**Kick-off: indoor quadcopter with a tumbling LED ring**

Our chain-store customers want a flying toy that puts on a light show in a living room. We need a palm-sized quadcopter inside a ring of coloured LEDs. In flight the ring tumbles round the craft and draws a ball of light. We plan 200,000 a year. We are a toy maker with hand assembly lines, and we already produce the 2.4 GHz transmitter and the USB charging lead.

What it must do:

- Fit the shelf carton: at most 180 x 180 x 50 mm, ready to fly.
- Weigh at most 75 g with its cell.
- Hover for 6 minutes on a charge, at 3.7 V and about 13 W, with the ring at rest.
- Still climb when the cell is nearly empty.
- Turn the ring at up to 600 rpm. One direction is enough.
- Land on its feet with nothing else touching the floor, also after a stop command or loss of signal.
- Survive falls from a table, 0.75 m, onto a hard floor, whichever way it lands.
- Stop safely when a propeller is blocked. No motor or lead may overheat.
- Obey the transmitter at 25 m indoors.
- Let the owner change the cell without tools. It charges outside the craft, and our charging lead has a two-pole BT2.0 connector with 2 mm pitch.
- Leave our line no way to connect a lead so that it does electrical damage.

It flies in dry rooms only; rain and dust are no concern.

The factory cost should stay under 11 US dollars without transmitter and charging lead. How the parts are made, and by whom, is open. Tooling may be spread over two years of sales.

Please come back with a layout, the main load cases and an honest list of what is met, missed or still to be tested.

---

**What the ring does to the layout**

The ring decides more than the rotors do. If it could turn on the ground, its radius could not exceed the axle's height. Even with the axle at the very top of a 50 mm craft, that is 50 mm. With the gaps used below, only propellers of about 32 mm fit inside such a ring, with a third of the disc area of 55 mm ones. On the same power they would give some 30 per cent less lift, too little to climb on a low cell.

So the ring outgrows the legs, turns only in flight and must park level before landing. It therefore needs a drive, an angle sensor and a stop; a ring left to the wind is out.

I set the axle 22 mm above the floor and make the ring 163 mm across, 5.5 mm thick and 7.7 mm high. The motors stand at x = ±30.5 and y = ±29.6 mm, 42.5 mm from the centre. The blade tips reach 70 mm out and 19 mm above the axle, so 72.6 mm from its middle. The ring's inside is at 76 mm, which leaves 3.4 mm. Neighbouring propellers pass 59.2 - 55 = 4.2 mm apart.

Could the propellers be larger? With 65 mm propellers, the same gap between them and a ring of 180 mm, the tips come within 0.9 mm of the ring. That is too close for plastic parts.

**Lift and the cell**

My mass budget is 61 g. Thin mouldings tend to come out heavier than planned, so I size the lift for 70 g, or 17.5 g a rotor.

Each rotor has a coreless brushed motor of 7 x 20 mm with the propeller pressed straight on its shaft. I estimate 25 g of lift at 3.7 V and 21 g at 3.3 V. The cost aim settles the type: a brushed motor needs one transistor, a brushless one a three-phase driver, and there are four of them.

Hovering at 13 W takes 13 / 3.7 = 3.5 A. Six minutes of that is 350 mAh, which a pouch cell of 8.9 g holds, but only if it is emptied; with a tenth kept back it lasts 5.4 minutes. So I take a cell of 420 mAh and 10.7 g, 7 x 21 x 36 mm with its protection board. Its extra 2 g raise the current to about 3.7 A and cut the lift at the end of the charge from 84 / 68 = 1.24 to 84 / 70 = 1.20 times the weight. A 500 mAh cell would add another 2 g and leave 1.17.

**Turning and parking the ring**

I estimate that air, bushes, brushes and pawl take 6 mN m. A 6 x 12 mm coreless motor gives 0.37 mN m at 0.6 A. Three spur stages of module 0.3 (12:36, 12:36, 12:54) make 40.5 to 1. At 70 per cent efficiency that gives 0.37 x 40.5 x 0.7 = 10 mN m. A worm of similar ratio would hold the ring by itself, but at some 35 per cent it gives only 5 mN m.

The output gear carries two lugs a quarter turn apart. A sprung pawl lets them pass forward and catches them backward, so the ring parks level or upright. A hollow potentiometer on the axle tells the controller when to reverse onto the level stop.

A backward knock of 5 N on the rim is 0.41 N m, or 72 N at the lug. On a nose contact of 1.55 x 1.8 mm that is 26 MPa, which nylon bears, as it yields at about 45 MPa when damp.

**An axle that is also the wiring**

The LEDs turn endlessly, so their current must cross a rotating joint. A second cell on the ring would add mass where it costs most. Instead the axle is two hexagonal tubes on an insulating core, one for plus and one for minus. Each carries a silver-plated slip ring, on which a two-fingered brush from the board runs.

The tubes are 4 mm across flats with a 3.1 mm bore, in nickel-plated aluminium 6061. The pair weighs 6.3 mm² x 129 mm x 2.7 = 2.2 g; in brass it would be 6.9 g. The nickel takes solder. The tube yields at about 1.4 N m. With a lever of 58 mm from bush to rim, that is 24 N on the rim.

The ring itself is two halves of frosted PP, which scatters the light and is lighter than polycarbonate. Ten hooks close it, and two screws in each bracket draw a hexagonal socket shut on the tube.

**A body that opens at the axle**

Shells, gearbox and ring all part at axle height, so the finished axle is laid in from above and nothing is threaded through. At 200,000 a year, injection-moulded ABS suits the body, the arms and the gearbox's housing. Walls are 0.9 to 1.05 mm with about 1 degree of draft, and edges where the mould shuts steel on steel lean 3 degrees.

Each arm is hollow for the motor's leads and split into an upper arm and a leg. The arm's pod grips the motor; the leg snaps on, bears the foot and lets air in. A post of the upper shell passes through the arm and presses the leg on a tower of the lower shell. One screw from below does this at each corner, so four screws hold the body, arms and legs together. The price is eight different moulds for arms and legs, each with slides.

The propellers are PP, which bends on a wall where a stiffer plastic may snap.

**Cell, board and leads**

The cell lies in a bay under the axle. The door slides 3.2 mm on two tongues and four lugs and locks with two barbs, which a press on its lip frees. The BT2.0 socket hangs on a loose lead, so fingers can part it outside the bay.

Besides a small board for the ring's potentiometer there is one main board, 45 x 24.8 mm. It carries controller, radio, flight sensors and drivers. Its wire aerial is 31 mm long, a quarter wave at 2.4 GHz. A shunt measures the whole current. The motors switch on in turn, so the controller sees each one's share, holds it under 2 A and cuts all four when one is blocked.

Lift motors have two-pole plugs, the angle sensor three and the ring motor four. All are keyed, so none goes in backward, and the pole counts tell the kinds apart.

**Order of assembly and service**

- The carrier goes into the lower shell, then spring, pawl, axle, gears, ring motor and cap. Everything soldered to the tubes is done before plastic is near.
- Each pod is built with its motor and set on its pegs. The board follows with its brushes, then six plugs, the upper shell and four screws.
- The button drops in and the cover snaps on over it. The ring closes round the axle's ends, and propellers, cell and door come last.

For repair, the propellers pull off, the door comes off, and four screws, two of them in the cell's bay, open the body. Two more free the board, which lies over the arms' roots. An arm then lifts out with its motor and plug.

**Verdicts**

The releasing ring brackets called for below are not yet in the model that follows; they hold up its release.

- Size: met, 163 x 163 x 43.8 mm against 180 x 180 x 50.
- Mass: not shown. Against 75 g stand 61 g budgeted and 70 g feared, not counting what the new ring brackets add; to be summed from the drawn parts, then weighed.
- Six minutes: open, with hardly any margin on an estimated current. With a tenth of the charge kept back, 0.9 x 0.42 Ah / 3.7 A gives 6.1 minutes. Ring brackets 2 g heavier would use that up, so the hover time must be measured with them before the cell's size is fixed.
- Climb on a low cell: to be tested. A lift of 1.20 times the weight, and less with the heavier brackets, leaves little.
- Ring at 600 rpm: met on paper, 10 mN m against 6, or 7.1 while it runs up, and the motor's free speed is 48,000 / 40.5 = 1,185 rpm, of which the load takes about a fifth.
- Landing on the feet: to be tested. It relies on firmware: the ring takes 1.5 s to run down, so after a stop command or loss of signal the rotors must carry the craft until it is parked. If the supply fails in flight, nothing parks the ring, and if a blocked propeller cuts the rotors, there is no time to; the releasing brackets must take those landings too.
- Falls: to be tested on feet, belly and top, missed on the ring. The fall brings 0.070 x 9.81 x 0.75 = 0.5 J, and 24 N on the rim bends the axle. A thicker axle would cost lift. There is no slip clutch either. The brackets must let go of the tubes before a knock harms tube, pawl or gears, without tearing the LED strip's leads, and snap back by hand, level only. Their release load has to be worked out and drop-tested, and they will weigh more.
- Blocked propeller and heat: to be tested. First the heat in lift motors and leads has to be worked out, at 1.7 A on full throttle and 2 A until the cut, and in a jammed ring motor behind its 1 A fuse.
- Radio at 25 m: to be tested.
- Cell change and connector: met for the change, as about 3 N on the lip frees the door by hand. The cell's plug is a two-pole BT2.0 at 2 mm; please confirm that your charging lead ends in the matching socket, with plus on the same pole.
- Wrong connections: met for all but the LED strip's leads, which are to be confirmed. Where leads are soldered or crimped, no key guards them: the battery socket's two, for one, are soldered to the board, and only their colours tell them apart. So we buy boards, motors and cell with their leads and connectors fitted and polarity-tested, which costs a little more, and our line only joins keyed plugs. Two lift motors can still be swapped, which the flight test at the end of the line must catch. The LED strip's leads stay ours: swapped, they put at most 4.2 V backward on LEDs, which usually bear 5; the strip's maker must confirm it.
- Dry rooms: met; nothing is sealed.
- Cost: not costed. Quotes, with the tooling spread over 400,000 craft, must show whether it stays under 11 dollars. Brushed motors, snap joints, sawn tube and one main board serve it.

design.py (build123d, millimetres) builds the pieces and their assembly, and ends with product, the parts list, where each made piece names the folder of its shop programs. Its other words: bodies: what moves as one, the first standing still; joins: how the copies of a body hold; joints: a tree, each at 0 in the pose drawn; holds_by: the pair that keeps a setting, or hand, or load; flexible: thin and springy; stops: copies that meet at the end of a range; couples: gears, screws, belts and cables; followers: pushed along until they touch; springs: their two ends; cables: drawn only; order: each copy with the way it comes from, and how far; show: about six seconds of the product at work; yearly: how many are made in a year; spec: the ratings, loads, sizes and flows of such a product; drives: what moves each axis; balances: it walks, flies, swims or balances. Part 1 of 3:

FILE: design.py
"""BK2 mini quadcopter with a tumbling LED ring. The nose is at -x, the ring's axle lies along y."""
import math
from functools import cache

from build123d import *


# ---- Main axes
AXLE_Z = 22  # the shells, the gearbox and the ring all part at this height
MOTOR_X, MOTOR_Y = 30.5, 29.6
PROP_ANGLES = {(-1, -1): 63, (-1, 1): 131, (1, 1): 53, (1, -1): 126}  # blades from +x, by corner

# ---- Mouldings
WALL = 0.9
SMALL_WALL = 1.05  # arms and gearbox
COVER_WALL = 0.95
DRAFT = 1
POST_DRAFT = 0.6
SHUT_DRAFT = 3  # edges of windows and steps at which a mould shuts steel on steel
INNER_R, CREASE_R = 0.45, 1.5  # inside the shells: corners between walls, and the creases of hood and chin
PLAY = 0.1  # behind each catch and beside each guide, as much as a moulding strays

# ---- Tapping screws, 1.4 x 5
SCREW_D, SCREW_L, SCREW_HEAD, SCREW_HEAD_H = 1.4, 5, 2.7, 1.15
PILOT_D, PILOT_DEPTH, CLEAR_D, POST_D = 1.1, 4.9, 1.7, 2.8

# ---- Body
BODY_HALF = [(37.9, 7.7), (30.9, 14.2), (14, 16.3), (-7, 16.2), (-11, 17.2), (-16.5, 17.2), (-19, 15.6), (-34.5, 14.8), (-38.7, 11), (-38, 7)]
BODY_CORNER = 2
BELLY_Z = 3
CHIN = [(-19.5, BELLY_Z), (-26.3, 12.4), (-31, 14.2), (-40, 19.5)]  # underside of the nose
HOOD_END = -7.7
# x, height of the crown, then (y, z) of the valley, the brow and the foot of the eye
HOOD = [(-40, 34.7, (9, 34), (11, 35.4), (18, 29.5)), (-31, 36, (9, 35.5), (11.5, 36.5), (18, 31)),
        (-19, 37.5, (9.2, 37.1), (11.9, 37.7), (18, 32)), (HOOD_END, 38.3, (9.4, 37.9), (12.6, 38.1), (18, 32))]
TRAY_Z, RIM_LOW, RIM_TOP, RIM_SLOPE, RIM_W, RIM_START = 34.8, 35.2, 36.3, 2, 2.8, 13
RIM_DIP = [(7, 35.5), (9, RIM_TOP + PLAY)]  # y and z of the step down to the middle of the tail
WAIST_Y, WAIST_Z, WAIST_FALL, WAIST_SWEEP = 13.9, 31.8, 0.45, 0.8
SIDE_BOSS = [(14.5, 10.6, 8.2, 4.5), (22.2, 6.2, 5.1, 3.2), (23.1, 5.3, 4.3, 2.6)]  # y, half width, height from the axle, corner
BEARING_L = 2
GUIDES = [(BODY_HALF[0][0], 0, 0), (BODY_HALF[-1][0], 0, 180), (11.8, BODY_HALF[2][1], 90), (11.8, -BODY_HALF[2][1], -90)]  # x, y, facing
# The opening under the top cover. A slot behind each edge makes it a spring bar, which a clip bends by 0.35 (2.1 % strain, 4 N)
CLIPS, BAR_L, BAR_W, BAR_SLOT = [(0.5, 10.5), (17, 8.5)], 14, 1, 1  # x and y of the middle of each edge
HATCH = [(27, 5.5), *[(x + end * BAR_L / 2, y) for x, y in CLIPS[::-1] for end in (1, -1)]]

# ---- Top cover and power button
COVER_FOOT = [(30, 6.5), (27.8, 10.1), (12, 12.7), (HOOD_END + PLAY, 13.3)]
COVER_EDGE = [(28.6, 5.4), (26.9, 7.9), (12, 9.6), (HOOD_END + 1.6 * PLAY, 10.2)]
COVER_CROWN = [(27.9, 4.9), (26.3, 7), (12, 8.2), (HOOD_END + 2 * PLAY, 8.6)]
COVER_Z, COVER_BEVEL = 38.5, 0.6
CLIP_W, CLIP_T, CLIP_BARB, CLIP_NOSE = 2, 1.05, 0.35, 0.9
TANG_W, TANG_T, TANG_H, TANG_TAPER = 4, 1.1, 2.1, 10  # hangs from the front wall into a notch of the tray; the gate's vestige stands free on its end
TANG_X, TANG_Z = COVER_FOOT[-1][0], TRAY_Z - TANG_H
BUTTON_D = 6
BUTTON_FLANGE, BUTTON_STROKE, BUTTON_PLAY = 7.6, 0.25, 0.3  # its play under the cover keeps the switch open
BUTTON_SKIRT = 0.4  # centres it on the switch's stem

# ---- Battery bay and door but for the door's lip at the tail
DECK_Z = 12.3
BAY_FRONT = -14.8
LIP_X, LIP_Z, LIP_SLIT_Y, LIP_SLIT = 31.1, 8.4, 6.3, (1, 3.2)  # the slits' width and height
DOOR_HALF = [(32.1, 12.2), (28.5, 12.2), (10.5, 14.7), (-10.4, 14.7), (-13, 15.3), (BAY_FRONT + 0.25, 15.3)]
DOOR_TOP, DOOR_SLIDE, TONGUE_L = BELLY_Z + WALL, 3.2, 2.6
DOOR_RIB_Y, DOOR_RIB_H, DOOR_RIB_END = (11.15, 12.2), 2, 32.6  # faces, height, rear end
DOOR_LUGS, DOOR_LUG_L, DOOR_LUG_T, DOOR_LUG_Y, LEDGE_Y = (-3.7, 14.9), 3.4, 1.1, 14.2, 12.8
BARB_Y, BARB_X, BARB_L, BARB_BITE = 3, 36.45, 1.8, 0.8  # square barbs behind the tail's wall; 3 N down on the lip frees them
NAIL_X, NAIL_SLOT = 33, (10, 2.4)
DOOR_VENTS, DOOR_VENT = (23.6, 27.2), (16, 2.4)  # behind the cell
BAY_VENT_Y, BAY_VENT = 5, (5.6, 7)  # in the front wall; width, height
CELL_L, CELL_W, CELL_T, CELL_X = 36, 21, 7, 3.7
PAD_L, PAD_W, PAD_T = 14, 6, 2  # soft polyurethane foam, squeezed to 1.4 by about 1 N
BAY_RIBS, BAY_RIB_T, BAY_RIB_END, CELL_STOP, CELL_PLAY = (-9.6, 11.6), 1.1, 15.5, (3, 5.1), 0.5
# x and y from and to; the battery's socket and its lead pass through the last
DECK_WINDOWS = [(-8.6, 10.6, 3.6, 14), (-4, 10.6, -14, -3.6), (-13.8, -9, -7.8, 1), (11.8, 17.4, 3.6, 7.8), (11.8, 17.4, -7.8, -3.6), (23.6, 34.2, -8.8, 8.8)]
SOCKET_X, SOCKET_Y, SOCKET_W, SOCKET_T, SOCKET_L = 30, 1, 5.9, 4.5, 6  # on a loose lead that comes 25 out of the bay
PLUG_L, PLUG_GRIP, PLUG_PITCH, PLUG_PIN = 3, 4.5, 2, 1  # BT2.0, two poles

# ---- Arms and pods
ARM_LOW, ARM_SEAM, ARM_TOP, ARM_EDGE = 16, 24.5, 28, 0.7
# outline on the right side, from the root out to the pod and back; the eye; the way in which the arm leaves the pod; the clips' axis
ARMS = {"front": dict(pod=(-MOTOR_X, MOTOR_Y), eye=(-23.7, 12.7), way=-52, clips=45,
                      outline=[(-19.3, 13.1), (-19.3, 18.5), (-22, 24.8), (-28.4, 31), (-33, 26.8), (-28.1, 17.5), (-28.1, 13.1)]),
        "rear": dict(pod=(MOTOR_X, MOTOR_Y), eye=(25.2, 11.6), way=-105, clips=0,
                     outline=[(29.7, 12), (29.7, 15.6), (32.2, 19.5), (32.9, 28), (27.4, 30), (22.6, 23), (20.7, 18), (20.7, 12)])}
ARM_KNEE = 2.5
SEAM_STEP = (16.6, 17.6)  # y between which the seam rises from the shells' to the arm's
EYE_D, EYE_HOLE = 5.4, 3.08
TOWER_BORE, TOWER_FLOOR, POST_WEB, POST_LEAD = 3.2, 0.9, 1.2, 0.3
ARM_SQUEEZE = 0.03  # each screw clamps its leg between post and tower
PEG_D, PEG_SPAN, PEG_BACK, PEG_GRIP, PEG_RIB, EAR_W = 1.4, 7.2, 1.4, 0.02, 1.6, 3.5  # two pegs hold each leg from turning
POD_R, POD_TOP, POD_SHOULDER, POD_BOTTOM, POD_BELLY = 4.95, 36, 33.3, 8.6, 12
POD_NECK_R = 4.4
POD_MOUTH_R = 2.8
NOTCHES, NOTCH_W, NOTCH_DEPTH, NOTCH_Z = 12, 1, 0.4, 30
TAB_IN, TAB_OUT, TAB_W, TAB_TOP, TAB_WINDOW, TAB_CATCH = 4.55, 5.65, 4.4, 29.5, 1.8, 28.2
TAB_ROOT, TAB_BARB = 3.9, 0.4
VENTS, VENT_R, VENT_W, VENT_TOP = 4, 2.9, 1.8, 12.6
POD_RIBS, POD_RIB_R, POD_RIB_T = 3, 2.7, 1.2
FOOT_ROOT_D, FOOT_TIP_D = 3.7, 2.5
GROOVE_W, GROOVE_R, GROOVE_Z, GROOVE_SLOPE = 1.9, 4.4, 12.8, 1.6  # way for the motor's leads

# ---- Coreless motors: can diameter and length, shaft diameter and length, nose diameter
LIFT_MOTOR = (7, 20, 1, 5, 2.5)
RING_MOTOR = (6, 12, 0.8, 4, 2.2)
MOTOR_FACE_Z = POD_TOP - WALL
CAN_GRIP, SEAT_L, CRUSH_RIBS, CRUSH_W, CRUSH_GRIP = 0.05, 2.8, 4, 0.8, 0.1
SHAFT_GRIP = 0.04  # interference of the small press fits, as in the propellers and pinions sold for these shafts

# ---- Propeller
HUB_D, HUB_H, HUB_Z, BLADE_Z = 4.2, 7.6, 36.2, 4.9
# radius, width from above, pitch angle, thickness
BLADE = [(1.2, 3, 27, 1.1), (3, 3.9, 27, 1.05), (6, 5.3, 25, 0.95), (10, 6.7, 22, 0.9), (15, 7.4, 18, 0.85), (20, 6.9, 13, 0.85),
         (24, 5.4, 10, 0.85), (26.4, 3.4, 9, 0.8), (27.5, 1.2, 8.5, 0.7)]
AEROFOIL = [(0, 0.3), (0.1, 0.68), (0.24, 0.96), (0.55, 1), (0.87, 0.97), (0.95, 0.74), (1, 0.33)]  # from tail to nose: share of the chord and of the thickness
BLADE_CAMBER = 0.04

# ---- Ring
RING_R, RING_T, RING_H, RING_CORNER = 81.5, 5.5, 7.7, 1.8
RING_WALL, BOX_WALL = 0.75, 0.8
HOOKS, HOOK_W, HOOK_T, HOOK_GAP, HOOK_BARB, HOOK_NOSE, LEDGE_T = 10, 2.6, 1, 1.2, 0.5, 1.12, 0.8
HOOK_ROOT_W, HOOK_WINDOW = 2.9, 0.85  # the window's radial width at the barb
NECK_Y, NECK_AF, NECK_COLLAR_AF, NECK_COLLAR_L = 51.7, 6, 6.7, 3.5
BOX_Y, BOX_HALF, BOX_H = 60.5, 8.7, 7.2
BOX_RIBS, BOX_RIB_X, BOX_RIB = (69.6, 71.2, 72.8, 74.4), 4.6, (3.4, 0.8, 0.4)
# In each bracket two screws draw the halves of a socket shut on the axle's hexagon
SEAT_W, SEAT_STOP, SEAT_LEAD_HOLE = 6.5, 1.3, 2.2
RING_SCREWS = [(side * 4.9, end * 63.6) for end in (-1, 1) for side in (-1, 1)]
RING_BOSS_D, RING_BOSS_Z, RING_HEAD_Z, RING_HEAD_BORE, RING_PILOT = 4.2, -1.5, -2.6, 3, 4.4
WING = [(8, 60.8), (11.5, 62), (21, 61.5), (31.5, 69.8), (21, 73.6), (8, 76)]
WING_RIBS, WING_RIB_Y, WING_RIB_H = (14.5, 21), 63, 2.6
RING_LUG_ANGLE, RING_LUG = 29, (1.3, 3, 2)  # from the axle; depth, width, height
LEDS, LED_COLOURS = 20, "white amber green pink blue blue pink green amber white blue pink green amber white white amber green pink blue".split()
STRIP_W, STRIP_T, STRIP_GAP, STRIP_RIB = 3, 0.25, 2, 0.9
LED_SIZE = (1.9, 3.5, 2.8)  # 3528 package

# ---- Axle
SLEEVE_AF = 4  # drawn tube; it yields at 1.4 N m, which is 24 N on the rim
SLEEVE_BORE, SLEEVE_GAP, SLEEVE_END = 3.1, 2, 65.5
CORE_D, CORE_L = 3, 42  # reaches from bush to bush
COLLAR_D, COLLAR_L = 5.6, 2.8
COLLAR_FLANGE, COLLAR_FLANGE_T, COLLAR_AF, COLLAR_CHAMFER = 6.6, 0.5, 4.05, 0.15
BUSH_Y = SIDE_BOSS[-1][0] - BEARING_L - COLLAR_FLANGE_T - 2 * PLAY
SLIP_Y, SLIP_D = 7.7, 5.3

# ---- Ring drive: 12:36, 12:36 and 12:54 give 40.5 to 1
MODULE, BACKLASH, SHIFT = 0.3, 0.06, 0.3
PINION_TEETH, WHEEL_TEETH, OUTPUT_TEETH = 12, 36, 54
SECOND_X = -MODULE * (PINION_TEETH + OUTPUT_TEETH) / 2
FIRST_X = SECOND_X - MODULE * (PINION_TEETH + WHEEL_TEETH) / 2
DRIVE_X = FIRST_X - MODULE * (PINION_TEETH + WHEEL_TEETH) / 2
WHEEL_FACE, PINION_FACE, OUTPUT_FACE, THRUST_D, THRUST_T = 1.5, 3, 2, 2.8, 0.3
FIRST_Y, SECOND_Y, DRIVE_Y = -6.7, -4.3, -3.3  # outer faces of the wheels; front of the motor
MOTOR_PINION_FACE = 2.5
PIN_D, PIN_L, PIN_BORE, PIN_SEAT_D = 1, 8, 1.15, 0.98
OUTPUT_HUB_D, OUTPUT_HUB = 6.35, (-5.7, 3.8)
WEB_HOLES, WEB_HOLE_R, WEB_HOLE = 8, 5.3, 2.6
STOP_ANGLES, STOP_L, STOP_R, STOP_W, STOP_RAKE, STOP_CORNER = (53, 143), 2.2, 6.45, 2, 7, 0.8  # the lugs' tips
PAWL_X, PAWL_Y, PAWL_T, PAWL_HUB_D, PAWL_HUB_L, PAWL_TAIL, PAWL_TAIL_H = 10.6, 1.3, 1.8, 3.2, 2.7, 5, 2.4
PAWL_BITE, PAWL_LIFT = 1.55, 15  # 5 N backward on the rim presses its nose with 26 MPa
FORK_Y, FORK_H = 3.9, 0.8  # a fork on the carrier holds the pawl's pin until the cap is on
SPRING_X, SPRING_D, SPRING_WIRE, SPRING_FREE, SPRING_COILS = 14, 2.4, 0.15, 7, 7
GEAR_ROOM = [(-27.7, -7.5), (-11, -7.5), (-11, -4.75), (9.1, -4.75), (9.1, -0.15), (16.2, -0.15), (16.2, 2.75), (-7.3, 2.75),
             (-7.3, 0.35), (-13, 0.35), (-13, -2.05), (-20.1, -2.05), (-20.1, -4.3), (-27.7, -4.3)]
MOTOR_ROOM = [(-27.7, DRIVE_Y), (-21.1, DRIVE_Y), (-21.1, 6), (-27.7, 6)]
CASE_WINDOWS = [(-26.8, -22, 0, 5.2), (-20, -12.4, -6.6, -3)]  # at the motor and under the first gear
CASE_H, CRADLE_H = 7, 4.8  # from the axle: the carrier's floor; the motor's cradle and the cap
GEAR_WINDOW = (-6.9, 8.6, -4.5, 2.6)  # the output gear stands out through the carrier's floor
SADDLE_Y, SADDLE_T, PIN_BOSS_W, PIN_BOSS_H, EAR_Y, EAR_H = -1.4, 1.1, 2.8, 2, 3.2, 2.8
CASE_LUGS = [((-13.4, 3.6), -90), ((-6.5, -8), 90), ((19.8, PAWL_Y), 180)]  # each screw and the way to its wall; two flank the second gear
CASE_SCREWS, LUG_D, LUG_T, LUG_REACH, SPIGOT_D = [at for at, _ in CASE_LUGS], 5, 1.2, 2, 2.8
POT_SIZE, POT_T, POT_ROTOR_D, POT_Y = 11, 2.1, 6, 4.1
POT_LEGS, POT_LEG_Y = (-2.5, 0, 2.5), -6
SENSOR_W, SENSOR_LOW, SENSOR_HIGH, SENSOR_T, SENSOR_HOLE, SENSOR_CORNER = 14.4, 8, 8, 0.8, 5.6, 1
SENSOR_WIRES, SENSOR_WIRE_Z = (-5.4, -3.6, -1.8), 6.5

# ---- Flight board
BOARD_FRONT, BOARD_REAR, BOARD_W, BOARD_T, BOARD_Z, BOARD_CORNER = -22.2, 22.8, 24.8, 0.8, 31, 1.5
BOARD_TOP = BOARD_Z + BOARD_T
BOARD_POSTS = [(x, y) for x in (-12, 15.6) for y in (-10.3, 10.3)]
BOARD_SCREWS, PEG_POST_D = [BOARD_POSTS[1], BOARD_POSTS[2]], 2
# Sockets under the board, open toward its ends: Molex PicoBlade 53048, for plugs 51021
HEADER_X, HEADER_Y, DRIVE_HEADER_Y = {-1: -20.8, 1: 19.5}, {-1: 7.4, 1: 6}, 0.8  # the front ones stand ahead of the first gear's teeth
LIFT_POLES, SENSOR_POLES, DRIVE_POLES = 2, 3, 4
HEADER_PITCH, HEADER_RIM, HEADER_BACK, HEADER_MOUTH, HEADER_H, HEADER_WALL = 1.25, 1.5, 1.05, 4.45, 3.5, 0.6
HEADER_DEPTH, HEADER_PIN, HEADER_HOLE, HEADER_GRIP = 3, 0.4, 0.5, 1
CELL_PADS, LEAD_HOLE, SUPPLY_HOLE = [(8.6, -10), (11.6, -10)], 0.7, 1.1
AERIAL_AT, AERIAL_D, AERIAL_RISE, AERIAL_RUN, AERIAL_TIP, AERIAL_BEND = (-19.3, -3.8), 0.5, 2.6, 14.5, 15, 1
BARO_AT, BARO_SIZE, FOAM_SIZE, FOAM_CORNER = (-11.5, 4.6), (2, 2.5, 0.95), (5, 5, 3), 1
SWITCH_W, SWITCH_BODY_H, SWITCH_H, SWITCH_STEM_D = 6, 3.5, 4.3, 3.5
# Each brush has two fingers, which press with 0.13 N each; silver runs on silver, in contact grease.
BRUSH_T, BRUSH_W, BRUSH_SLIT, BRUSH_SLIT_L, BRUSH_TAB_W, BRUSH_TAB_L, BRUSH_HOLE = 0.15, 2, 0.3, 7, 1.5, 1.3, 1.6
BRUSH_ROOT, BRUSH_LEAF, BRUSH_TIP, BRUSH_RADIUS, BRUSH_LEAN, BRUSH_FLARE, BRUSH_FREE = 1, 8.4, 1.2, 0.6, 10, 45, 7
BRUSH_Y = SLIP_Y + COLLAR_L / 2
BRUSH_X = ((SLIP_D + BRUSH_T) / 2 + (BOARD_Z - BRUSH_ROOT - BRUSH_RADIUS * math.tan(math.radians(BRUSH_LEAN / 2)) - AXLE_Z)
           * math.sin(math.radians(BRUSH_LEAN))) / math.cos(math.radians(BRUSH_LEAN))
BUTTON_SHOULDER = COVER_Z - COVER_WALL - BUTTON_PLAY - BOARD_TOP - SWITCH_H

UP = (Align.CENTER, Align.CENTER, Align.MIN)
DOWN = (Align.CENTER, Align.CENTER, Align.MAX)
SIDES = (-1, 1)


# ---------------------------------------------------------------- drawing aids
def lean(height, angle=DRAFT):
    """How far a drafted wall moves over a height."""
    return abs(height) * math.tan(math.radians(angle))


def polar(radius, angle):
    return radius * math.cos(math.radians(angle)), radius * math.sin(math.radians(angle))


def both_sides(half):
    return half + [(x, -y) for x, y in reversed(half)]


def rectangle(x0, x1, y0, y1):
    (x0, x1), (y0, y1) = sorted((x0, x1)), sorted((y0, y1))
    return [(x0, y0), (x1, y0), (x1, y1), (x0, y1)]


def inset(points, by):
    """An anticlockwise outline with every side moved inward."""
    moved = []
    for before, here, after in zip(points[-1:] + points[:-1], points, points[1:] + points[:1]):
        a, b = [Vector(p[1] - q[1], q[0] - p[0]).normalized() for p, q in ((before, here), (here, after))]
        shift = (a + b) * (by / (1 + a.dot(b)))
        moved.append((here[0] + shift.X, here[1] + shift.Y))
    return moved


def layered(layers, corner=0):
    """A solid through outlines at several heights: (z, points)."""
    with BuildPart() as solid:
        for z, points in layers:
            with BuildSketch(Plane.XY.offset(z)) as layer:
                Polygon(*points, align=None)
                if corner:
                    fillet(layer.vertices(), corner)
        loft(ruled=True)
    return solid.part


def drafted(points, z0, z1, by=0, corner=0, angle=DRAFT):
    """A prism that narrows from z0 to z1; with a negative angle it widens."""
    with BuildPart() as solid:
        with BuildSketch(Plane.XY.offset(z0)) as outline:
            Polygon(*inset(points, by), align=None)
            if corner:
                fillet(outline.vertices(), corner)
        extrude(amount=z1 - z0)
        if angle:
            draft(solid.faces().sort_by(Axis.Z)[1:-1], Plane((0, 0, z0), z_dir=(0, 0, z1 - z0)), angle)
    return solid.part


def post(at, root_z, tip_z, tip_d, angle=POST_DRAFT):
    """A round post, or a cored hole, that narrows toward its tip."""
    with BuildPart() as solid:
        with Locations(Plane((*at, root_z), z_dir=(0, 0, tip_z - root_z))):
            Cone(tip_d / 2 + lean(tip_z - root_z, angle), tip_d / 2, abs(tip_z - root_z), align=UP)
    return solid.part


def pilot(at, mouth_z, way, depth=PILOT_DEPTH):
    """The hole for a tapping screw, with a lead-in."""
    with BuildPart() as hole:
        with Locations(Plane((*at, mouth_z), z_dir=(0, 0, way))):
            Cylinder(PILOT_D / 2, depth, align=UP)
            Cone(PILOT_D / 2 + 0.2, PILOT_D / 2, 0.3, align=UP)
    return hole.part


def bar(plane, points, width):
    """A profile drawn on a plane and extruded evenly to both sides of it."""
    with BuildPart() as solid:
        with BuildSketch(plane):
            Polygon(*points, align=None)
        extrude(amount=width / 2, both=True)
    return solid.part


def block(x0, x1, y0, y1, z0, z1):
    with BuildPart() as solid:
        with Locations(((x0 + x1) / 2, (y0 + y1) / 2, (z0 + z1) / 2)):
            Box(abs(x1 - x0), abs(y1 - y0), abs(z1 - z0))
    return solid.part


def turned(profile):
    with BuildPart() as solid:
        with BuildSketch(Plane.XZ):
            Polygon(*profile, align=None)
        revolve(axis=Axis.Z)
    return solid.part


def along_y(x, z, y0, y1, d):
    """A round bar parallel to the axle."""
    with BuildPart() as solid:
        with Locations(Plane((x, (y0 + y1) / 2, z), z_dir=(0, 1, 0), x_dir=(0, 0, 1))):
            Cylinder(d / 2, abs(y1 - y0))
    return solid.part


def across(y):
    """The plane of x and z at y."""
    return Plane.XZ.offset(-y)


def off_seam(edges):
    return [edge for edge in edges if abs(edge.center().Z - AXLE_Z) > PLAY]


def sharp_edges(part):
    """Those at which two faces meet at over 30 degrees, but for the shells' seam."""
    normals = {}
    for face in part.faces():
        for edge in face.edges():
            normals.setdefault(edge, []).append(face.normal_at(edge.center()))
    return off_seam(edge for edge, (first, *others) in normals.items() if any(first.get_angle(other) > 30 for other in others))


# ---------------------------------------------------------------- body
BODY = both_sides(BODY_HALF)
EYES = [(arm["eye"][0], side * arm["eye"][1]) for arm in ARMS.values() for side in SIDES]
PEG_ROWS = [(x, y - math.copysign(PEG_BACK, y)) for x, y in EYES]
POST_END = ARM_LOW + SMALL_WALL - ARM_SQUEEZE


def side_boss(way, depth):
    """The upper (way 1) or lower half of both hoods round the axle, `depth` under their skin."""
    rows = SIDE_BOSS
    if depth:
        (y0, w0, h0, r0), (y1, w1, h1, r1) = SIDE_BOSS[:2]
        end = SIDE_BOSS[-1][0] - BEARING_L * depth / WALL
        f = (end - y0) / (y1 - y0)
        rows = [(y0 - 1, w0 - 0.6 * depth, h0 - 0.7 * depth, r0 - depth),
                (end, w0 + f * (w1 - w0) - 1.2 * depth, h0 + f * (h1 - h0) - 1.1 * depth, r0 + f * (r1 - r0) - depth)]
    with BuildPart() as boss:
        for y, half, high, corner in rows:
            with BuildSketch(Plane((0, y, AXLE_Z), x_dir=(1, 0, 0), z_dir=(0, -1, -way * lean(1, 2 * DRAFT)))) as section:
                Polygon((-half, 0), (half, 0), (half - lean(high, 4), way * high), (-half + lean(high, 4), way * high), align=None)
                fillet([v for v in section.vertices() if abs(v.Y) > 1], corner)
        loft(ruled=True)
        if depth == WALL:
            fillet(off_seam(boss.faces().sort_by(Axis.Y)[-1].edges()), INNER_R)
        mirror(about=Plane.XZ)
    return boss.part


def hood(depth, crease=0):
    """All that lies under the top of the nose."""
    with BuildPart() as solid:
        for x, crown, valley, brow, eye in HOOD:
            with BuildSketch(Plane.YZ.offset(x - depth * (x == HOOD_END))) as section:
                side = [(valley[0], valley[1] - 1.1 * depth), (brow[0], brow[1] - 1.4 * depth), (eye[0], eye[1] - 1.4 * depth), (eye[0], AXLE_Z - 1)]
                with BuildLine():
                    ThreePointArc((-side[0][0], side[0][1]), (0, crown - 1.05 * depth), side[0])
                    Polyline(*side, *[(-y, z) for y, z in reversed(side)])
                make_face()
                if crease:
                    fillet([v for v in section.vertices() if abs(v.X) < eye[0] - PLAY], crease)
        loft()
    return solid.part


def waist(depth, floor=True):
    """The scoops on both flanks between the nose and the tail's rim; without a floor they run down to the seam."""
    foot = [(WAIST_Z - 4 * WAIST_FALL, WAIST_Y + 4, 0), (WAIST_Z, WAIST_Y, 0.3)] if floor else [(AXLE_Z, WAIST_Y + 0.4, -0.7)]
    with BuildPart() as scoop:
        for z, y, flare in (*foot, (40, WAIST_Y - 0.4, 1.2)):
            with BuildSketch(Plane.XY.offset(z - 1.1 * depth * (z < 40))):
                front, back, sweep_out = HOOD_END + 1 - flare - 0.7 * depth, RIM_START - 0.6 + flare + depth, WAIST_SWEEP * (25 - y + depth)
                Polygon((front, y - depth), (back, y - depth), (back + sweep_out / 2, 25), (front - sweep_out, 25), align=None)
        loft(ruled=True)
        mirror(about=Plane.XZ)
    return scoop.part


@cache
def upper_form(depth=0.0):
    """The upper shell as a solid, `depth` under its skin."""
    corner = BODY_CORNER - depth
    with BuildPart() as form:
        add(hood(depth))
        add(block(HOOD_END - depth - 1, 45, -20, 20, AXLE_Z - 1, TRAY_Z - depth) if depth else block(HOOD_END, 45, -20, 20, AXLE_Z - 1, RIM_TOP))
        add(drafted(BODY, AXLE_Z, 40, depth, corner), mode=Mode.INTERSECT)
        add(waist(depth), mode=Mode.SUBTRACT)
        if not depth:
            tail = both_sides(BODY_HALF[:3] + [(RIM_START - 3, BODY_HALF[2][1])])
            edge = lean(RIM_LOW - AXLE_Z)
            with BuildPart(mode=Mode.SUBTRACT):  # the rim's outer slope
                add(block(RIM_START, 45, -20, 20, RIM_LOW - 0.2, 40))
                add(layered([(RIM_LOW - 0.2, inset(tail, edge - 0.4)), (RIM_TOP + 0.2, inset(tail, edge + RIM_SLOPE + 0.4))]), mode=Mode.SUBTRACT)
            add(drafted(both_sides(BODY_HALF[:3] + [(RIM_START - 6, BODY_HALF[2][1])]), TRAY_Z, 40, RIM_W + edge, 1, -8), mode=Mode.SUBTRACT)
            add(drafted(rectangle(HOOD_END, RIM_START, -20, 20), TRAY_Z, 40, angle=-POST_DRAFT), mode=Mode.SUBTRACT)
            add(bar(Plane.YZ.offset(BODY_HALF[0][0]), RIM_DIP + [(-y, z) for y, z in RIM_DIP[::-1]], 4 * RIM_W), mode=Mode.SUBTRACT)
        add(side_boss(1, depth))
    return form.part


def upper_room():
    """The upper shell's hollow, with round corners."""
    walls, scoops = drafted(BODY, AXLE_Z, 40, WALL, BODY_CORNER - WALL), waist(WALL, floor=False)
    with BuildPart() as nose:
        add(hood(WALL, CREASE_R) & walls)
        fillet(sharp_edges(nose.part), INNER_R)
        add(scoops, mode=Mode.SUBTRACT)
    with BuildPart() as under_scoops:
        y, z = WAIST_Y - WALL, WAIST_Z - 1.1 * WALL
        slope = [(y + 4, AXLE_Z), (y + 4, z - 4 * WAIST_FALL), (y - 2, z + 2 * WAIST_FALL)]
        add(bar(Plane.YZ, slope + [(-u, v) for u, v in slope[::-1]], 2 * RIM_START + 10) & walls)
        fillet([e for e in sharp_edges(under_scoops.part) if abs(e.center().Y) > y + 1 and abs(e.center().X) < RIM_START + 5 - PLAY], INNER_R)
    with BuildPart() as room:
        add(block(HOOD_END - WALL - 1, 45, -20, 20, AXLE_Z, TRAY_Z - WALL) & walls)
        add(scoops, mode=Mode.SUBTRACT)
        fillet([e for e in sharp_edges(room.part) if e.center().X > HOOD_END - WALL - 1 + PLAY], INNER_R)
        add([nose.part, under_scoops.part, side_boss(1, WALL)])
    return room.part


def arm_notches(z):
    """The openings in which the arms' roots lie, from the seam to z."""
    with BuildPart() as notches:
        for arm in ARMS.values():
            (x1, y), (x0, _) = arm["outline"][0], arm["outline"][-1]
            for side in SIDES:
                add(drafted(rectangle(x0, x1, side * (y - 0.5), side * 19), z, AXLE_Z, angle=-SHUT_DRAFT))
    return notches.part


def axle_bore():
    return along_y(0, AXLE_Z, -SIDE_BOSS[-1][0] - 1, SIDE_BOSS[-1][0] + 1, COLLAR_D + 2 * PLAY)


def make_upper_shell():
    with BuildPart() as shell:
        add(upper_form())
        add(upper_room(), mode=Mode.SUBTRACT)
        add(arm_notches(ARM_TOP), mode=Mode.SUBTRACT)
        add(axle_bore(), mode=Mode.SUBTRACT)
        with BuildPart():  # four posts reach down through the arms' eyes to the legs' floors
            for eye in EYES:
                add([post(eye, COVER_Z, POST_END + POST_LEAD, POST_D), post(eye, POST_END + POST_LEAD, POST_END, POST_D - 2 * lean(POST_LEAD, 30), 30)])
                add(drafted(rectangle(eye[0] - POST_WEB / 2, eye[0] + POST_WEB / 2, eye[1], 1.4 * eye[1]), COVER_Z, ARM_TOP, angle=POST_DRAFT))
            add(upper_form(WALL / 2) + block(-40, 40, -20, 20, 0, ARM_TOP), mode=Mode.INTERSECT)
        for eye in EYES:
            add(pilot(eye, POST_END, 1), mode=Mode.SUBTRACT)
        add(drafted(both_sides(HATCH), TRAY_Z - WALL - PLAY, TRAY_Z + PLAY, corner=1, angle=0), mode=Mode.SUBTRACT)
        notch = TANG_W / 2 + lean(TANG_H, TANG_TAPER) + 2 * PLAY
        add(block(HOOD_END, 0, -notch, notch, TANG_Z, TRAY_Z), mode=Mode.SUBTRACT)  # for the cover's tang
        with BuildSketch(Plane.XY.offset(TRAY_Z + PLAY)):
            with Locations(*[(x, side * (y + BAR_W + BAR_SLOT / 2)) for x, y in CLIPS for side in SIDES]):
                SlotOverall(BAR_L, BAR_SLOT)
        extrude(amount=-WALL - 2 * PLAY, mode=Mode.SUBTRACT)
    return shell.part


def over_chin(depth, crease=0):
    """All that lies above the belly and the chin."""
    outline = inset(CHIN[::-1] + [(45, BELLY_Z), (45, 30), (CHIN[-1][0], 30)], depth)
    with BuildPart() as solid:
        with BuildSketch(Plane.XZ) as profile:
            Polygon(*outline, align=None)
            if crease:
                fillet([v for v in profile.vertices() if BODY_HALF[-1][0] < v.X < 0], crease)
        extrude(amount=30, both=True)
    return solid.part


@cache
def lower_form(depth=0.0):
    """The lower shell as a solid, `depth` under its skin; inside, it ends above the battery bay."""
    with BuildPart() as form:
        add(drafted(BODY, AXLE_Z, BELLY_Z - 1, depth, BODY_CORNER - depth))
        add(over_chin(depth), mode=Mode.INTERSECT)
        add(side_boss(-1, depth))
        if depth:
            add(drafted(rectangle(BAY_FRONT - depth, 46, -25, 25), BELLY_Z, DECK_Z + depth), mode=Mode.SUBTRACT)
    return form.part


def lower_room():
    """The lower shell's hollow over chin and deck, with round corners."""
    with BuildPart() as over_deck:
        add(drafted(BODY, AXLE_Z, DECK_Z + WALL, WALL, BODY_CORNER - WALL))
        fillet(over_deck.edges().group_by(Axis.Z)[0], INNER_R)
    with BuildPart() as room:
        add(drafted(BODY, AXLE_Z, BELLY_Z - 1, WALL, BODY_CORNER - WALL))
        add(over_chin(WALL, CREASE_R), mode=Mode.INTERSECT)
        fillet(sharp_edges(room.part), INNER_R)
        add(drafted(rectangle(BAY_FRONT - WALL, 46, -25, 25), BELLY_Z, AXLE_Z - 1) - over_deck.part, mode=Mode.SUBTRACT)
        add(side_boss(-1, WALL))
    return room.part


BAY_EDGE = lean(AXLE_Z - BELLY_Z) + WALL


@cache
def bay():
    with BuildPart() as room:
        add(drafted(BODY, BELLY_Z - 1, DECK_Z, BAY_EDGE, BODY_CORNER - WALL))
        add(drafted(rectangle(BAY_FRONT, 46, -25, 25), BELLY_Z - 1, DECK_Z + 1), mode=Mode.INTERSECT)
        fillet([e for e in sharp_edges(room.part) if e.center().Z > BELLY_Z], INNER_R)
    return room.part


def bay_slots():
    """In the bay's front wall: for the door's tongues, and for cooling."""
    slots = [(DOOR_RIB_Y[0] - 2 * PLAY, DOOR_RIB_Y[1] + 2 * PLAY, DOOR_RIB_H + 2 * PLAY), (BAY_VENT_Y - BAY_VENT[0] / 2, BAY_VENT_Y + BAY_VENT[0] / 2, BAY_VENT[1])]
    return [drafted(rectangle(BAY_FRONT - WALL, BAY_FRONT + 1, side * y0, side * y1), DOOR_TOP + high, BELLY_Z - PLAY, angle=-SHUT_DRAFT) for y0, y1, high in slots for side in SIDES]


def ledge_ways(floor, depth):
    """The steel that forms the tops of the door's ledges comes down through these, `depth` under the skin."""
    with BuildPart() as ways:
        for x in DOOR_LUGS:
            add(drafted(rectangle(x - DOOR_LUG_L / 2 - PLAY, x + DOOR_LUG_L / 2 + PLAY, LEDGE_Y - PLAY, 17), floor, DECK_Z + WALL + INNER_R + PLAY, angle=-SHUT_DRAFT))
        mirror(about=Plane.XZ)
        add(drafted(BODY, AXLE_Z, BELLY_Z - 1, depth, BODY_CORNER - depth), mode=Mode.INTERSECT)
    return ways.part


def tower_bores():
    with BuildPart() as bores:
        for eye in EYES:
            add(post(eye, BELLY_Z if eye[0] < 0 else DECK_Z - 0.1, ARM_LOW - TOWER_FLOOR, TOWER_BORE))
    return bores.part


def make_lower_shell():
    floor = DECK_Z + WALL
    guides = [Location((x, y, 0), (0, 0, turn)) for x, y, turn in GUIDES]
    with BuildPart() as shell:
        add(lower_form())
        add([lower_room(), bay(), *bay_slots(), arm_notches(ARM_LOW), axle_bore(), drafted(rectangle(LIP_X, 45, -20, 20), BELLY_Z - 1, LIP_Z, angle=SHUT_DRAFT)], mode=Mode.SUBTRACT)
        with BuildPart():  # towers under the arms, posts for the gearbox and ribs under the guides
            add([post(eye, BELLY_Z, ARM_LOW, TOWER_BORE + 2 * WALL) for eye in EYES])
            add([drafted(rectangle(x - PEG_SPAN / 2 - PEG_RIB / 2, x + PEG_SPAN / 2 + PEG_RIB / 2, y - PEG_RIB / 2, y + PEG_RIB / 2), ARM_LOW, BELLY_Z, corner=0.7, angle=-POST_DRAFT) for x, y in PEG_ROWS])
            add([post(at, DECK_Z, AXLE_Z - LUG_T, SPIGOT_D + 0.8) for at in CASE_SCREWS])
            add([post(at, AXLE_Z - LUG_T, AXLE_Z - PLAY, SPIGOT_D) for at in CASE_SCREWS])
            with Locations(*guides):
                add(drafted(rectangle(-WALL - 1.2, 0, -0.6, 0.6), DECK_Z, AXLE_Z, angle=POST_DRAFT))
            add(lower_form(WALL / 2), mode=Mode.INTERSECT)
        with Locations(*[(x + side * PEG_SPAN / 2, y, ARM_LOW) for x, y in PEG_ROWS for side in SIDES]):  # pegs for the legs
            add(turned([(0, 0), (PEG_D / 2, 0), (PEG_D / 2, SMALL_WALL), (PEG_D / 2 - 0.25, SMALL_WALL + 0.6), (0, SMALL_WALL + 0.6)]))
        with Locations(*guides):  # guides for the upper shell
            add(bar(Plane.XZ, [(-WALL - 1.05, AXLE_Z), (-WALL - PLAY, AXLE_Z), (-WALL - PLAY, AXLE_Z + 0.8), (-WALL - 0.4, AXLE_Z + 1.3), (-WALL - 1.05, AXLE_Z + 1.3)], 0.95))
        add([post(at, floor - PLAY, BOARD_Z, POST_D if at in BOARD_SCREWS else PEG_POST_D) for at in BOARD_POSTS])  # board posts, two with screws and two with pegs
        add([post(at, BOARD_Z, BOARD_TOP + 0.4, CLEAR_D - 0.3, 4) for at in BOARD_POSTS if at not in BOARD_SCREWS])
        add([pilot(at, BOARD_Z, -1) for at in BOARD_SCREWS] + [pilot(at, AXLE_Z - PLAY, -1) for at in CASE_SCREWS] + [tower_bores()], mode=Mode.SUBTRACT)
        with Locations(*[(*eye, ARM_LOW) for eye in EYES]):
            Cylinder(CLEAR_D / 2, 3, mode=Mode.SUBTRACT)
        add(ledge_ways(DOOR_TOP, WALL), mode=Mode.SUBTRACT)
        with BuildPart():  # ribs that centre the cell and back the door, and the door's ledges
            stop = CELL_X + CELL_L / 2 + CELL_PLAY
            for x in BAY_RIBS:
                add(drafted(rectangle(x - BAY_RIB_T / 2, x + BAY_RIB_T / 2, CELL_W / 2 + CELL_PLAY, BAY_RIB_END), floor - PLAY, DOOR_TOP + DOOR_RIB_H + PLAY, angle=POST_DRAFT))
            add(drafted(rectangle(stop, stop + BAY_RIB_T, *CELL_STOP), floor - PLAY, DOOR_TOP + 2, angle=POST_DRAFT))
            add([block(x - DOOR_LUG_L / 2, x + DOOR_LUG_L / 2, LEDGE_Y, BAY_RIB_END, BELLY_Z, DOOR_TOP) for x in DOOR_LUGS])
            mirror(about=Plane.XZ)
        add([drafted(rectangle(*window), DECK_Z - PLAY, floor + PLAY, corner=1, angle=0) for window in DECK_WINDOWS], mode=Mode.SUBTRACT)
    return shell.part


@cache
def cover_form(depth=0.0):
    foot, edge, crown = [both_sides(half) for half in (COVER_FOOT, COVER_EDGE, COVER_CROWN)]
    if not depth:
        return layered([(TRAY_Z, foot), (COVER_Z - COVER_BEVEL, edge), (COVER_Z, crown)], 1)
    return layered([(TRAY_Z, inset(foot, 1.45 * depth)), (COVER_Z - depth, inset(edge, 1.45 * depth))], 0.5)


def tang(x0, x1):
    """The section of the cover's tang, from x0 to x1."""
    root = TANG_W / 2 + lean(TANG_H, TANG_TAPER)
    return bar(Plane.YZ.offset((x0 + x1) / 2), [(-TANG_W / 2, TANG_Z), (TANG_W / 2, TANG_Z), (root, TRAY_Z), (-root, TRAY_Z)], x1 - x0)


def make_top_cover():
    catch = TRAY_Z - WALL - PLAY
    with BuildPart() as cover:
        add(cover_form())
        add(cover_form(COVER_WALL), mode=Mode.SUBTRACT)
        with BuildPart():  # roots of the clips
            for x, y in CLIPS:
                add(block(x - CLIP_W / 2, x + CLIP_W / 2, y - PLAY - CLIP_T, y + 4, TRAY_Z, COVER_Z))
            mirror(about=Plane.XZ)
            add(cover_form(WALL / 2), mode=Mode.INTERSECT)
        with BuildPart():  # clips
            for x, y in CLIPS:
                face, back = y - PLAY, y - PLAY - CLIP_T
                add(bar(Plane.YZ.offset(x), [(back, TRAY_Z), (back, catch - CLIP_NOSE), (face, catch - CLIP_NOSE), (y + CLIP_BARB, catch - 0.2), (y + CLIP_BARB, catch),
                                             (face, catch), (face, TRAY_Z)], CLIP_W))
            mirror(about=Plane.XZ)
        add(tang(TANG_X, TANG_X + TANG_T))
        with Locations((0, 0, COVER_Z)):
            Cylinder(BUTTON_D / 2 + PLAY, 3, mode=Mode.SUBTRACT)
    return cover.part


def make_power_button():
    under, top, stem = BUTTON_SHOULDER, COVER_Z - BOARD_TOP - SWITCH_H, (SWITCH_STEM_D + PLAY) / 2
    with BuildPart() as button:
        with BuildSketch(Plane.XZ):
            Polygon((0, 0), (stem, 0), (stem + 0.2, -BUTTON_SKIRT), (stem + 1.1, -BUTTON_SKIRT), (stem + 1.2, under - WALL), (BUTTON_FLANGE / 2, under - WALL), (BUTTON_FLANGE / 2, under),
                    (BUTTON_D / 2, under), (BUTTON_D / 2, top - 0.2), (BUTTON_D / 2 - 0.2, top), (0, top), align=None)
        revolve(axis=Axis.Z)
    return button.part


def lip_slits():
    width, height = LIP_SLIT
    return [drafted(rectangle(BARB_X - PLAY, 39, side * LIP_SLIT_Y - width / 2, side * LIP_SLIT_Y + width / 2), BELLY_Z - PLAY, BELLY_Z + height) for side in SIDES]


def make_battery_door():
    front, rib, crest = DOOR_HALF[-1][0], DOOR_TOP + DOOR_RIB_H, LIP_Z + BARB_BITE
    tip, (face, back) = front - TONGUE_L, DOOR_RIB_Y
    with BuildPart() as door:
        with BuildPart():  # the lip that closes the tail
            add(drafted(BODY, LIP_Z - 0.15, BELLY_Z, lean(AXLE_Z - LIP_Z), BODY_CORNER))
            add(drafted(BODY, LIP_Z, DOOR_TOP, lean(AXLE_Z - LIP_Z) + WALL, BODY_CORNER - WALL), mode=Mode.SUBTRACT)
            add(drafted(rectangle(LIP_X + 0.25, 45, -20, 20), BELLY_Z - 1, LIP_Z, angle=SHUT_DRAFT), mode=Mode.INTERSECT)
            add(lip_slits(), mode=Mode.SUBTRACT)
        with BuildSketch(Plane.XY.offset(BELLY_Z)):  # plate, notched round the shell's ledges
            Polygon(*both_sides(DOOR_HALF), align=None)
            for x in DOOR_LUGS:
                for side in SIDES:
                    Polygon(*rectangle(x - DOOR_LUG_L / 2 - DOOR_SLIDE - 3 * PLAY, x + DOOR_LUG_L / 2 + 2 * PLAY, side * back, side * 17), align=None, mode=Mode.SUBTRACT)
        extrude(amount=WALL)
        with BuildSketch(Plane.XY.offset(BELLY_Z)):  # cooling slots, and one for a fingernail
            with Locations(*[(x, 0) for x in DOOR_VENTS]):
                SlotOverall(*DOOR_VENT, rotation=90)
            with Locations((NAIL_X, 0)):
                SlotOverall(*NAIL_SLOT, rotation=90)
        extrude(amount=WALL, mode=Mode.SUBTRACT)
        with BuildPart():  # on each side a rib that ends in a tongue, two lugs and a barb
            add(bar(across((face + back) / 2), [(tip, DOOR_TOP + 0.4), (tip + 0.8, DOOR_TOP), (DOOR_RIB_END, DOOR_TOP), (DOOR_RIB_END, rib), (tip + 0.8, rib), (tip, rib - 0.4)], back - face))
            for x in DOOR_LUGS:
                nose, heel = x - DOOR_LUG_L / 2 + 0.4, x + DOOR_LUG_L / 2
                outline = [(nose, DOOR_TOP + 0.25), (nose + 0.6, DOOR_TOP), (heel, DOOR_TOP), (heel, DOOR_TOP + DOOR_LUG_T), (nose, DOOR_TOP + DOOR_LUG_T)]
                add(bar(across((back + DOOR_LUG_Y) / 2), outline, DOOR_LUG_Y - back))
            nose, lip = BARB_X - BARB_L, BODY_HALF[0][0] - WALL
            with BuildPart():
                add(bar(across(BARB_Y), [(nose, DOOR_TOP), (lip, DOOR_TOP), (lip, LIP_Z - 0.15), (BARB_X, LIP_Z - 0.15), (BARB_X, crest), (BARB_X - 0.4, crest), (nose + PLAY, LIP_Z - 0.3)], 2 * WALL))
                add(drafted(rectangle(30, 40, BARB_Y - 0.6, BARB_Y + 0.6), DOOR_TOP, crest, angle=POST_DRAFT), mode=Mode.INTERSECT)
            mirror(about=Plane.XZ)
    return door.part


# ---------------------------------------------------------------- arms and pods, each about its motor's axis
def in_pod(end, point):
    """A point of the plan, seen from the pod with x along its clips."""
    arm = ARMS[end]
    moved = (Vector(point) - Vector(arm["pod"])).rotate(Axis.Z, -arm["clips"])
    return moved.X, moved.Y

def arm_beam(end, to_z, depth, angle=DRAFT):
    """The beam from the seam to to_z, `depth` under its skin; its room runs out at the root."""
    outline, high = ARMS[end]["outline"], abs(to_z - ARM_SEAM)
    root_draft = SHUT_DRAFT if depth or to_z < ARM_SEAM else DRAFT
    levels = [(0, depth), (high - depth, depth + lean(high - depth, angle))] if depth else [(0, 0), (high - ARM_EDGE, lean(high - ARM_EDGE)), (high, ARM_EDGE * 0.7)]
    with BuildPart() as beam:
        for rise, by in levels:
            points, root = inset(outline, by), outline[0][1] + (-1 if depth else 0) + math.copysign(lean(rise, root_draft), to_z - ARM_SEAM)
            points = [in_pod(end, p) for p in [(points[0][0], root), *points[1:-1], (points[-1][0], root)]]
            knees = [p for p in points[1:-1] if math.hypot(*p) > POD_R]
            with BuildSketch(Plane.XY.offset(ARM_SEAM + math.copysign(rise, to_z - ARM_SEAM))) as layer:
                Polygon(*points, align=None)
                fillet([layer.vertices().sort_by_distance(knee)[0] for knee in knees], ARM_KNEE)
        loft(ruled=True)
    return beam.part


def seam_step(end):
    """Near the root the arm's walls reach down to the shells' seam, and the leg's are that much lower."""
    x, (low, high) = ARMS[end]["eye"][0], SEAM_STEP
    with BuildPart() as step:
        with Locations(Location((*in_pod(end, (0, 0)), 0), (0, 0, -ARMS[end]["clips"]))):
            add(bar(Plane.YZ.offset(x), [(0, AXLE_Z), (low, AXLE_Z), (high, ARM_SEAM), (0, ARM_SEAM)], 16))
    return step.part


def upper_pod():
    with BuildPart() as pod:
        with BuildSketch(Plane.XZ) as profile:
            Polygon((0, ARM_SEAM), (POD_R, ARM_SEAM), (POD_R - lean(POD_SHOULDER - ARM_SEAM, POST_DRAFT), POD_SHOULDER - 0.5), (POD_NECK_R + 0.05, POD_SHOULDER),
                    (POD_NECK_R, POD_TOP), (0, POD_TOP), align=None)
            fillet([v for v in profile.vertices() if v.X > 1 and v.Y > POD_TOP - PLAY], 0.7)
        revolve(axis=Axis.Z)
    return pod.part


@cache
def arm_top(end):
    eye = in_pod(end, ARMS[end]["eye"])
    seat, grip = (LIFT_MOTOR[0] - CAN_GRIP) / 2, (LIFT_MOTOR[0] - CRUSH_GRIP) / 2
    mouth = seat + lean(MOTOR_FACE_Z - SEAT_L - ARM_SEAM, POST_DRAFT)
    with BuildPart() as top:
        add(arm_beam(end, ARM_TOP, 0))
        add(arm_beam(end, ARM_TOP, SMALL_WALL), mode=Mode.SUBTRACT)
        with BuildPart():
            add(arm_beam(end, ARM_LOW, 0))
            add(arm_beam(end, ARM_LOW, SMALL_WALL, -DRAFT), mode=Mode.SUBTRACT)
            add(seam_step(end), mode=Mode.INTERSECT)
        add(upper_pod())
        with Locations((*eye, ARM_TOP)):
            Cylinder(EYE_D / 2, SMALL_WALL, align=DOWN)
            Cylinder(EYE_HOLE / 2, 3, mode=Mode.SUBTRACT)
            Cone(EYE_HOLE / 2, EYE_HOLE / 2 + 0.25, 0.25, align=DOWN, mode=Mode.SUBTRACT)
        add(turned([(0, ARM_SEAM), (mouth + 0.2, ARM_SEAM), (mouth, ARM_SEAM + 0.5), (seat, MOTOR_FACE_Z - SEAT_L), (seat, MOTOR_FACE_Z), (POD_MOUTH_R, MOTOR_FACE_Z),
                    (POD_MOUTH_R, POD_TOP), (0, POD_TOP)]), mode=Mode.SUBTRACT)
        with PolarLocations(0, CRUSH_RIBS):  # straight crush ribs that grip the can along the drafted bore
            add(bar(Plane.XZ, [(mouth + PLAY, ARM_SEAM + 0.3), (grip, ARM_SEAM + 1), (grip, MOTOR_FACE_Z), (mouth + PLAY, MOTOR_FACE_Z)], CRUSH_W))
        with PolarLocations(0, NOTCHES, 180 / NOTCHES):
            add(drafted(rectangle(POD_R - NOTCH_DEPTH, POD_R + 1, -NOTCH_W / 2, NOTCH_W / 2), NOTCH_Z, POD_TOP, angle=-DRAFT), mode=Mode.SUBTRACT)
        with PolarLocations(0, 2):  # flats and barbs for the lower half's clips
            flat = TAB_IN - 0.05
            add(block(flat, POD_R + 1, -TAB_W / 2 - PLAY, TAB_W / 2 + PLAY, ARM_SEAM, TAB_TOP + 0.2), mode=Mode.SUBTRACT)
            add(bar(Plane.XZ, [(flat - PLAY, TAB_CATCH - 1.4), (flat, TAB_CATCH - 1.4), (TAB_IN + TAB_BARB, TAB_CATCH - 0.3), (TAB_IN + TAB_BARB, TAB_CATCH), (flat - PLAY, TAB_CATCH)], TAB_WINDOW - 2 * PLAY))
    return top.part


def lower_pod(depth):
    top, belly, bottom = POD_R - depth, POD_R - depth - lean(ARM_SEAM - POD_BELLY), POD_BOTTOM + depth * SMALL_WALL / WALL
    with BuildPart() as pod:
        with BuildSketch(Plane.XZ):
            with BuildLine():
                Polyline((belly, POD_BELLY), (top, ARM_SEAM), (0, ARM_SEAM), (0, bottom), (belly - 1.7 + depth / 2, bottom))
                RadiusArc((belly - 1.7 + depth / 2, bottom), (belly, POD_BELLY), depth - 5.5)
            make_face()
        revolve(axis=Axis.Z)
    return pod.part


def lead_groove(end, grow=0):
    top = ARM_LOW + (0.5 if grow else 1.5)
    with BuildPart() as groove:
        with Locations(Rotation(0, 0, ARMS[end]["way"] - ARMS[end]["clips"])):
            add(drafted(rectangle(2, GROOVE_R, -GROOVE_W / 2, GROOVE_W / 2), GROOVE_Z - grow, top, -grow, angle=-DRAFT))
        foot = GROOVE_R - GROOVE_SLOPE / 2 + 0.6 * grow
        add(turned([(0, GROOVE_Z - grow), (foot, GROOVE_Z - grow), (foot + 4, GROOVE_Z - grow + 8), (0, GROOVE_Z - grow + 8)]), mode=Mode.INTERSECT)
    return groove.part


def pod_vents():
    """Gabled windows in the pod's lower taper."""
    half = VENT_W / 2
    with BuildPart() as vents:
        with PolarLocations(0, VENTS, 180 / VENTS):
            add(bar(Plane.YZ.offset(VENT_R + 1.5), [(-half, POD_BOTTOM - 1), (half, POD_BOTTOM - 1), (half - PLAY, VENT_TOP - 1), (0.25, VENT_TOP), (-0.25, VENT_TOP), (PLAY - half, VENT_TOP - 1)], 3))
    return vents.part


def at_eye(end):
    """On the leg's underside at its screw, with the product's x and y."""
    return Location((*in_pod(end, ARMS[end]["eye"]), ARM_LOW), (0, 0, -ARMS[end]["clips"]))


@cache
def arm_bottom(end):
    hole = (PEG_D - PEG_GRIP) / 2
    with BuildPart() as bottom:
        add(arm_beam(end, ARM_LOW, 0))
        add(lower_pod(0))
        add(lead_groove(end, SMALL_WALL))
        add([arm_beam(end, ARM_LOW, SMALL_WALL), seam_step(end)], mode=Mode.SUBTRACT)
        with BuildSketch(Plane.XZ) as foot:
            Polygon((0, 0), (FOOT_TIP_D / 2, 0), (FOOT_ROOT_D / 2, POD_BOTTOM + PLAY), (0, POD_BOTTOM + PLAY), align=None)
            fillet([v for v in foot.vertices() if v.X > PLAY and v.Y < PLAY], 0.7)
        revolve(axis=Axis.Z)
        with PolarLocations(0, 2):  # clips that reach up over the top half's barbs
            add(bar(Plane.XZ, [(TAB_ROOT, ARM_SEAM - 3), (TAB_OUT - 0.1, ARM_SEAM - 1), (TAB_OUT, ARM_SEAM), (TAB_OUT, TAB_TOP), (TAB_IN + 0.35, TAB_TOP), (TAB_IN + lean(TAB_TOP - 0.5 - ARM_SEAM, POST_DRAFT), TAB_TOP - 0.5),
                               (TAB_IN, ARM_SEAM), (TAB_ROOT, ARM_SEAM)], TAB_W))
            add(block(TAB_IN - PLAY, TAB_OUT + 1, -TAB_WINDOW / 2, TAB_WINDOW / 2, TAB_CATCH + PLAY - TAB_WINDOW, TAB_CATCH + PLAY), mode=Mode.SUBTRACT)
        add(lower_pod(WALL), mode=Mode.SUBTRACT)
        with BuildPart():  # ribs that centre the motor's lower end and catch it in a hard landing
            can, end_z = LIFT_MOTOR[0] / 2, MOTOR_FACE_Z - LIFT_MOTOR[1] - 2 * PLAY
            with PolarLocations(0, POD_RIBS, 0, 90 * POD_RIBS):
                add(drafted(rectangle(POD_RIB_R, POD_R, -POD_RIB_T / 2, POD_RIB_T / 2), POD_BOTTOM, end_z, angle=POST_DRAFT))
                add(bar(Plane.XZ, [(can, end_z), (POD_R, end_z), (POD_R, end_z + 1.7), (can + 0.25, end_z + 1.7), (can, end_z + 1.1)], SMALL_WALL))
            add(lower_pod(WALL / 2), mode=Mode.INTERSECT)
        add(lead_groove(end), mode=Mode.SUBTRACT)
        add(pod_vents(), mode=Mode.SUBTRACT)
        with BuildSketch(Plane(at_eye(end))):  # the ear that is pegged and screwed to the lower shell
            Rectangle(PEG_SPAN, 2 * PEG_BACK)
            with Locations((0, -PEG_BACK)):
                SlotCenterToCenter(PEG_SPAN, EAR_W)
        extrude(amount=SMALL_WALL)
        with Locations(at_eye(end)):
            Cylinder(CLEAR_D / 2, 3, mode=Mode.SUBTRACT)
            with Locations(*[(side * PEG_SPAN / 2, -PEG_BACK) for side in SIDES]):
                add(turned([(0, 0), (hole + 0.15, 0), (hole, 0.15), (hole, SMALL_WALL), (0, SMALL_WALL)]), mode=Mode.SUBTRACT)
    return bottom.part


def left_hand(piece):
    with BuildPart() as left:
        add(piece)
        mirror(about=Plane.XZ, mode=Mode.REPLACE)
    return left.part


def make_front_right_arm():
    return arm_top("front")


def make_front_left_arm():
    return left_hand(arm_top("front"))


def make_rear_right_arm():
    return arm_top("rear")


def make_rear_left_arm():
    return left_hand(arm_top("rear"))


def make_front_right_leg():
    return arm_bottom("front")


def make_front_left_leg():
    return left_hand(arm_bottom("front"))


def make_rear_right_leg():
    return arm_bottom("rear")


def make_rear_left_leg():
    return left_hand(arm_bottom("rear"))


# ---------------------------------------------------------------- propellers
@cache
def make_propeller_ccw():
    hub = HUB_D / 2
    with BuildPart() as propeller:
        for radius, width, pitch, thick in BLADE:
            mean = [((u - 0.5) * width, BLADE_Z + lean(width, pitch) * (u - 0.5) + 4 * BLADE_CAMBER * width * u * (1 - u)) for u, _ in AEROFOIL]
            with BuildSketch(Plane.YZ.offset(radius)):
                with BuildLine():
                    upper, lower = [Spline(*[(y, z + side * share * thick / 2) for (y, z), (_, share) in zip(mean, AEROFOIL)]) for side in SIDES]
                    Line(upper @ 0, lower @ 0)
                    Line(upper @ 1, lower @ 1)
                make_face()
        loft()
        add(propeller.part.rotate(Axis.Z, 180))
        with BuildSketch(Plane.XZ) as profile:
            Polygon((0, 0), (hub - 0.25, 0), (hub, BLADE_Z - 1.4), (hub, BLADE_Z + 1.4), (hub - 0.05, HUB_H), (0, HUB_H), align=None)
            fillet([v for v in profile.vertices() if v.X > 1 and v.Y > HUB_H - PLAY], 1.2)
        revolve(axis=Axis.Z)
        bore = (LIFT_MOTOR[2] - SHAFT_GRIP) / 2
        add(turned([(0, 0), (bore + 0.3, 0), (bore, 0.3), (bore, MOTOR_FACE_Z + LIFT_MOTOR[3] - HUB_Z), (0, MOTOR_FACE_Z + LIFT_MOTOR[3] - HUB_Z)]), mode=Mode.SUBTRACT)
    return propeller.part


def make_propeller_cw():
    return left_hand(make_propeller_ccw())


# ---------------------------------------------------------------- ring, about its centre
def ring_tube(way, depth):
    """The upper (way 1) or lower half of the rim, `depth` under its skin."""
    inner, outer, high = RING_R - RING_T + depth, RING_R - depth, RING_H / 2 - depth
    with BuildPart() as tube:
        with BuildSketch(Plane.XZ) as section:
            Polygon((inner, 0), (outer, 0), (outer - lean(high), way * high), (inner + lean(high), way * high), align=None)
            fillet([v for v in section.vertices() if abs(v.Y) > 1], RING_CORNER - depth)
        revolve(axis=Axis.Z)
    return tube.part.rotate(Axis.Z, 9)


def bracket_boxes(way, depth):
    half, high = BOX_HALF - depth, BOX_H / 2 - depth
    with BuildPart() as boxes:
        add(drafted(rectangle(-half, half, BOX_Y + 1.4 * depth, RING_R - RING_T / 2 - 0.4), 0, way * high))
        top = boxes.faces().sort_by(Axis.Z)[-1 if way > 0 else 0]
        fillet([e for e in top.edges() if e.center().Y < RING_R - RING_T], RING_CORNER - depth)
        mirror(about=Plane.XZ)
    return boxes.part


def hook_places():
    """Each lies on the outer skin, with x pointing outward."""
    return [Location((*polar(RING_R, k * 360 / HOOKS), 0), (0, 0, k * 360 / HOOKS)) for k in range(HOOKS)]


HOOK_FACE = -RING_WALL - HOOK_GAP
STRIP_R = RING_R - RING_T + RING_WALL + lean(STRIP_W / 2)
STRIP_RIB_ANGLES = [angle for k in range(HOOKS) if (angle := (k + 0.5) * 360 / HOOKS) % 180 != 90]
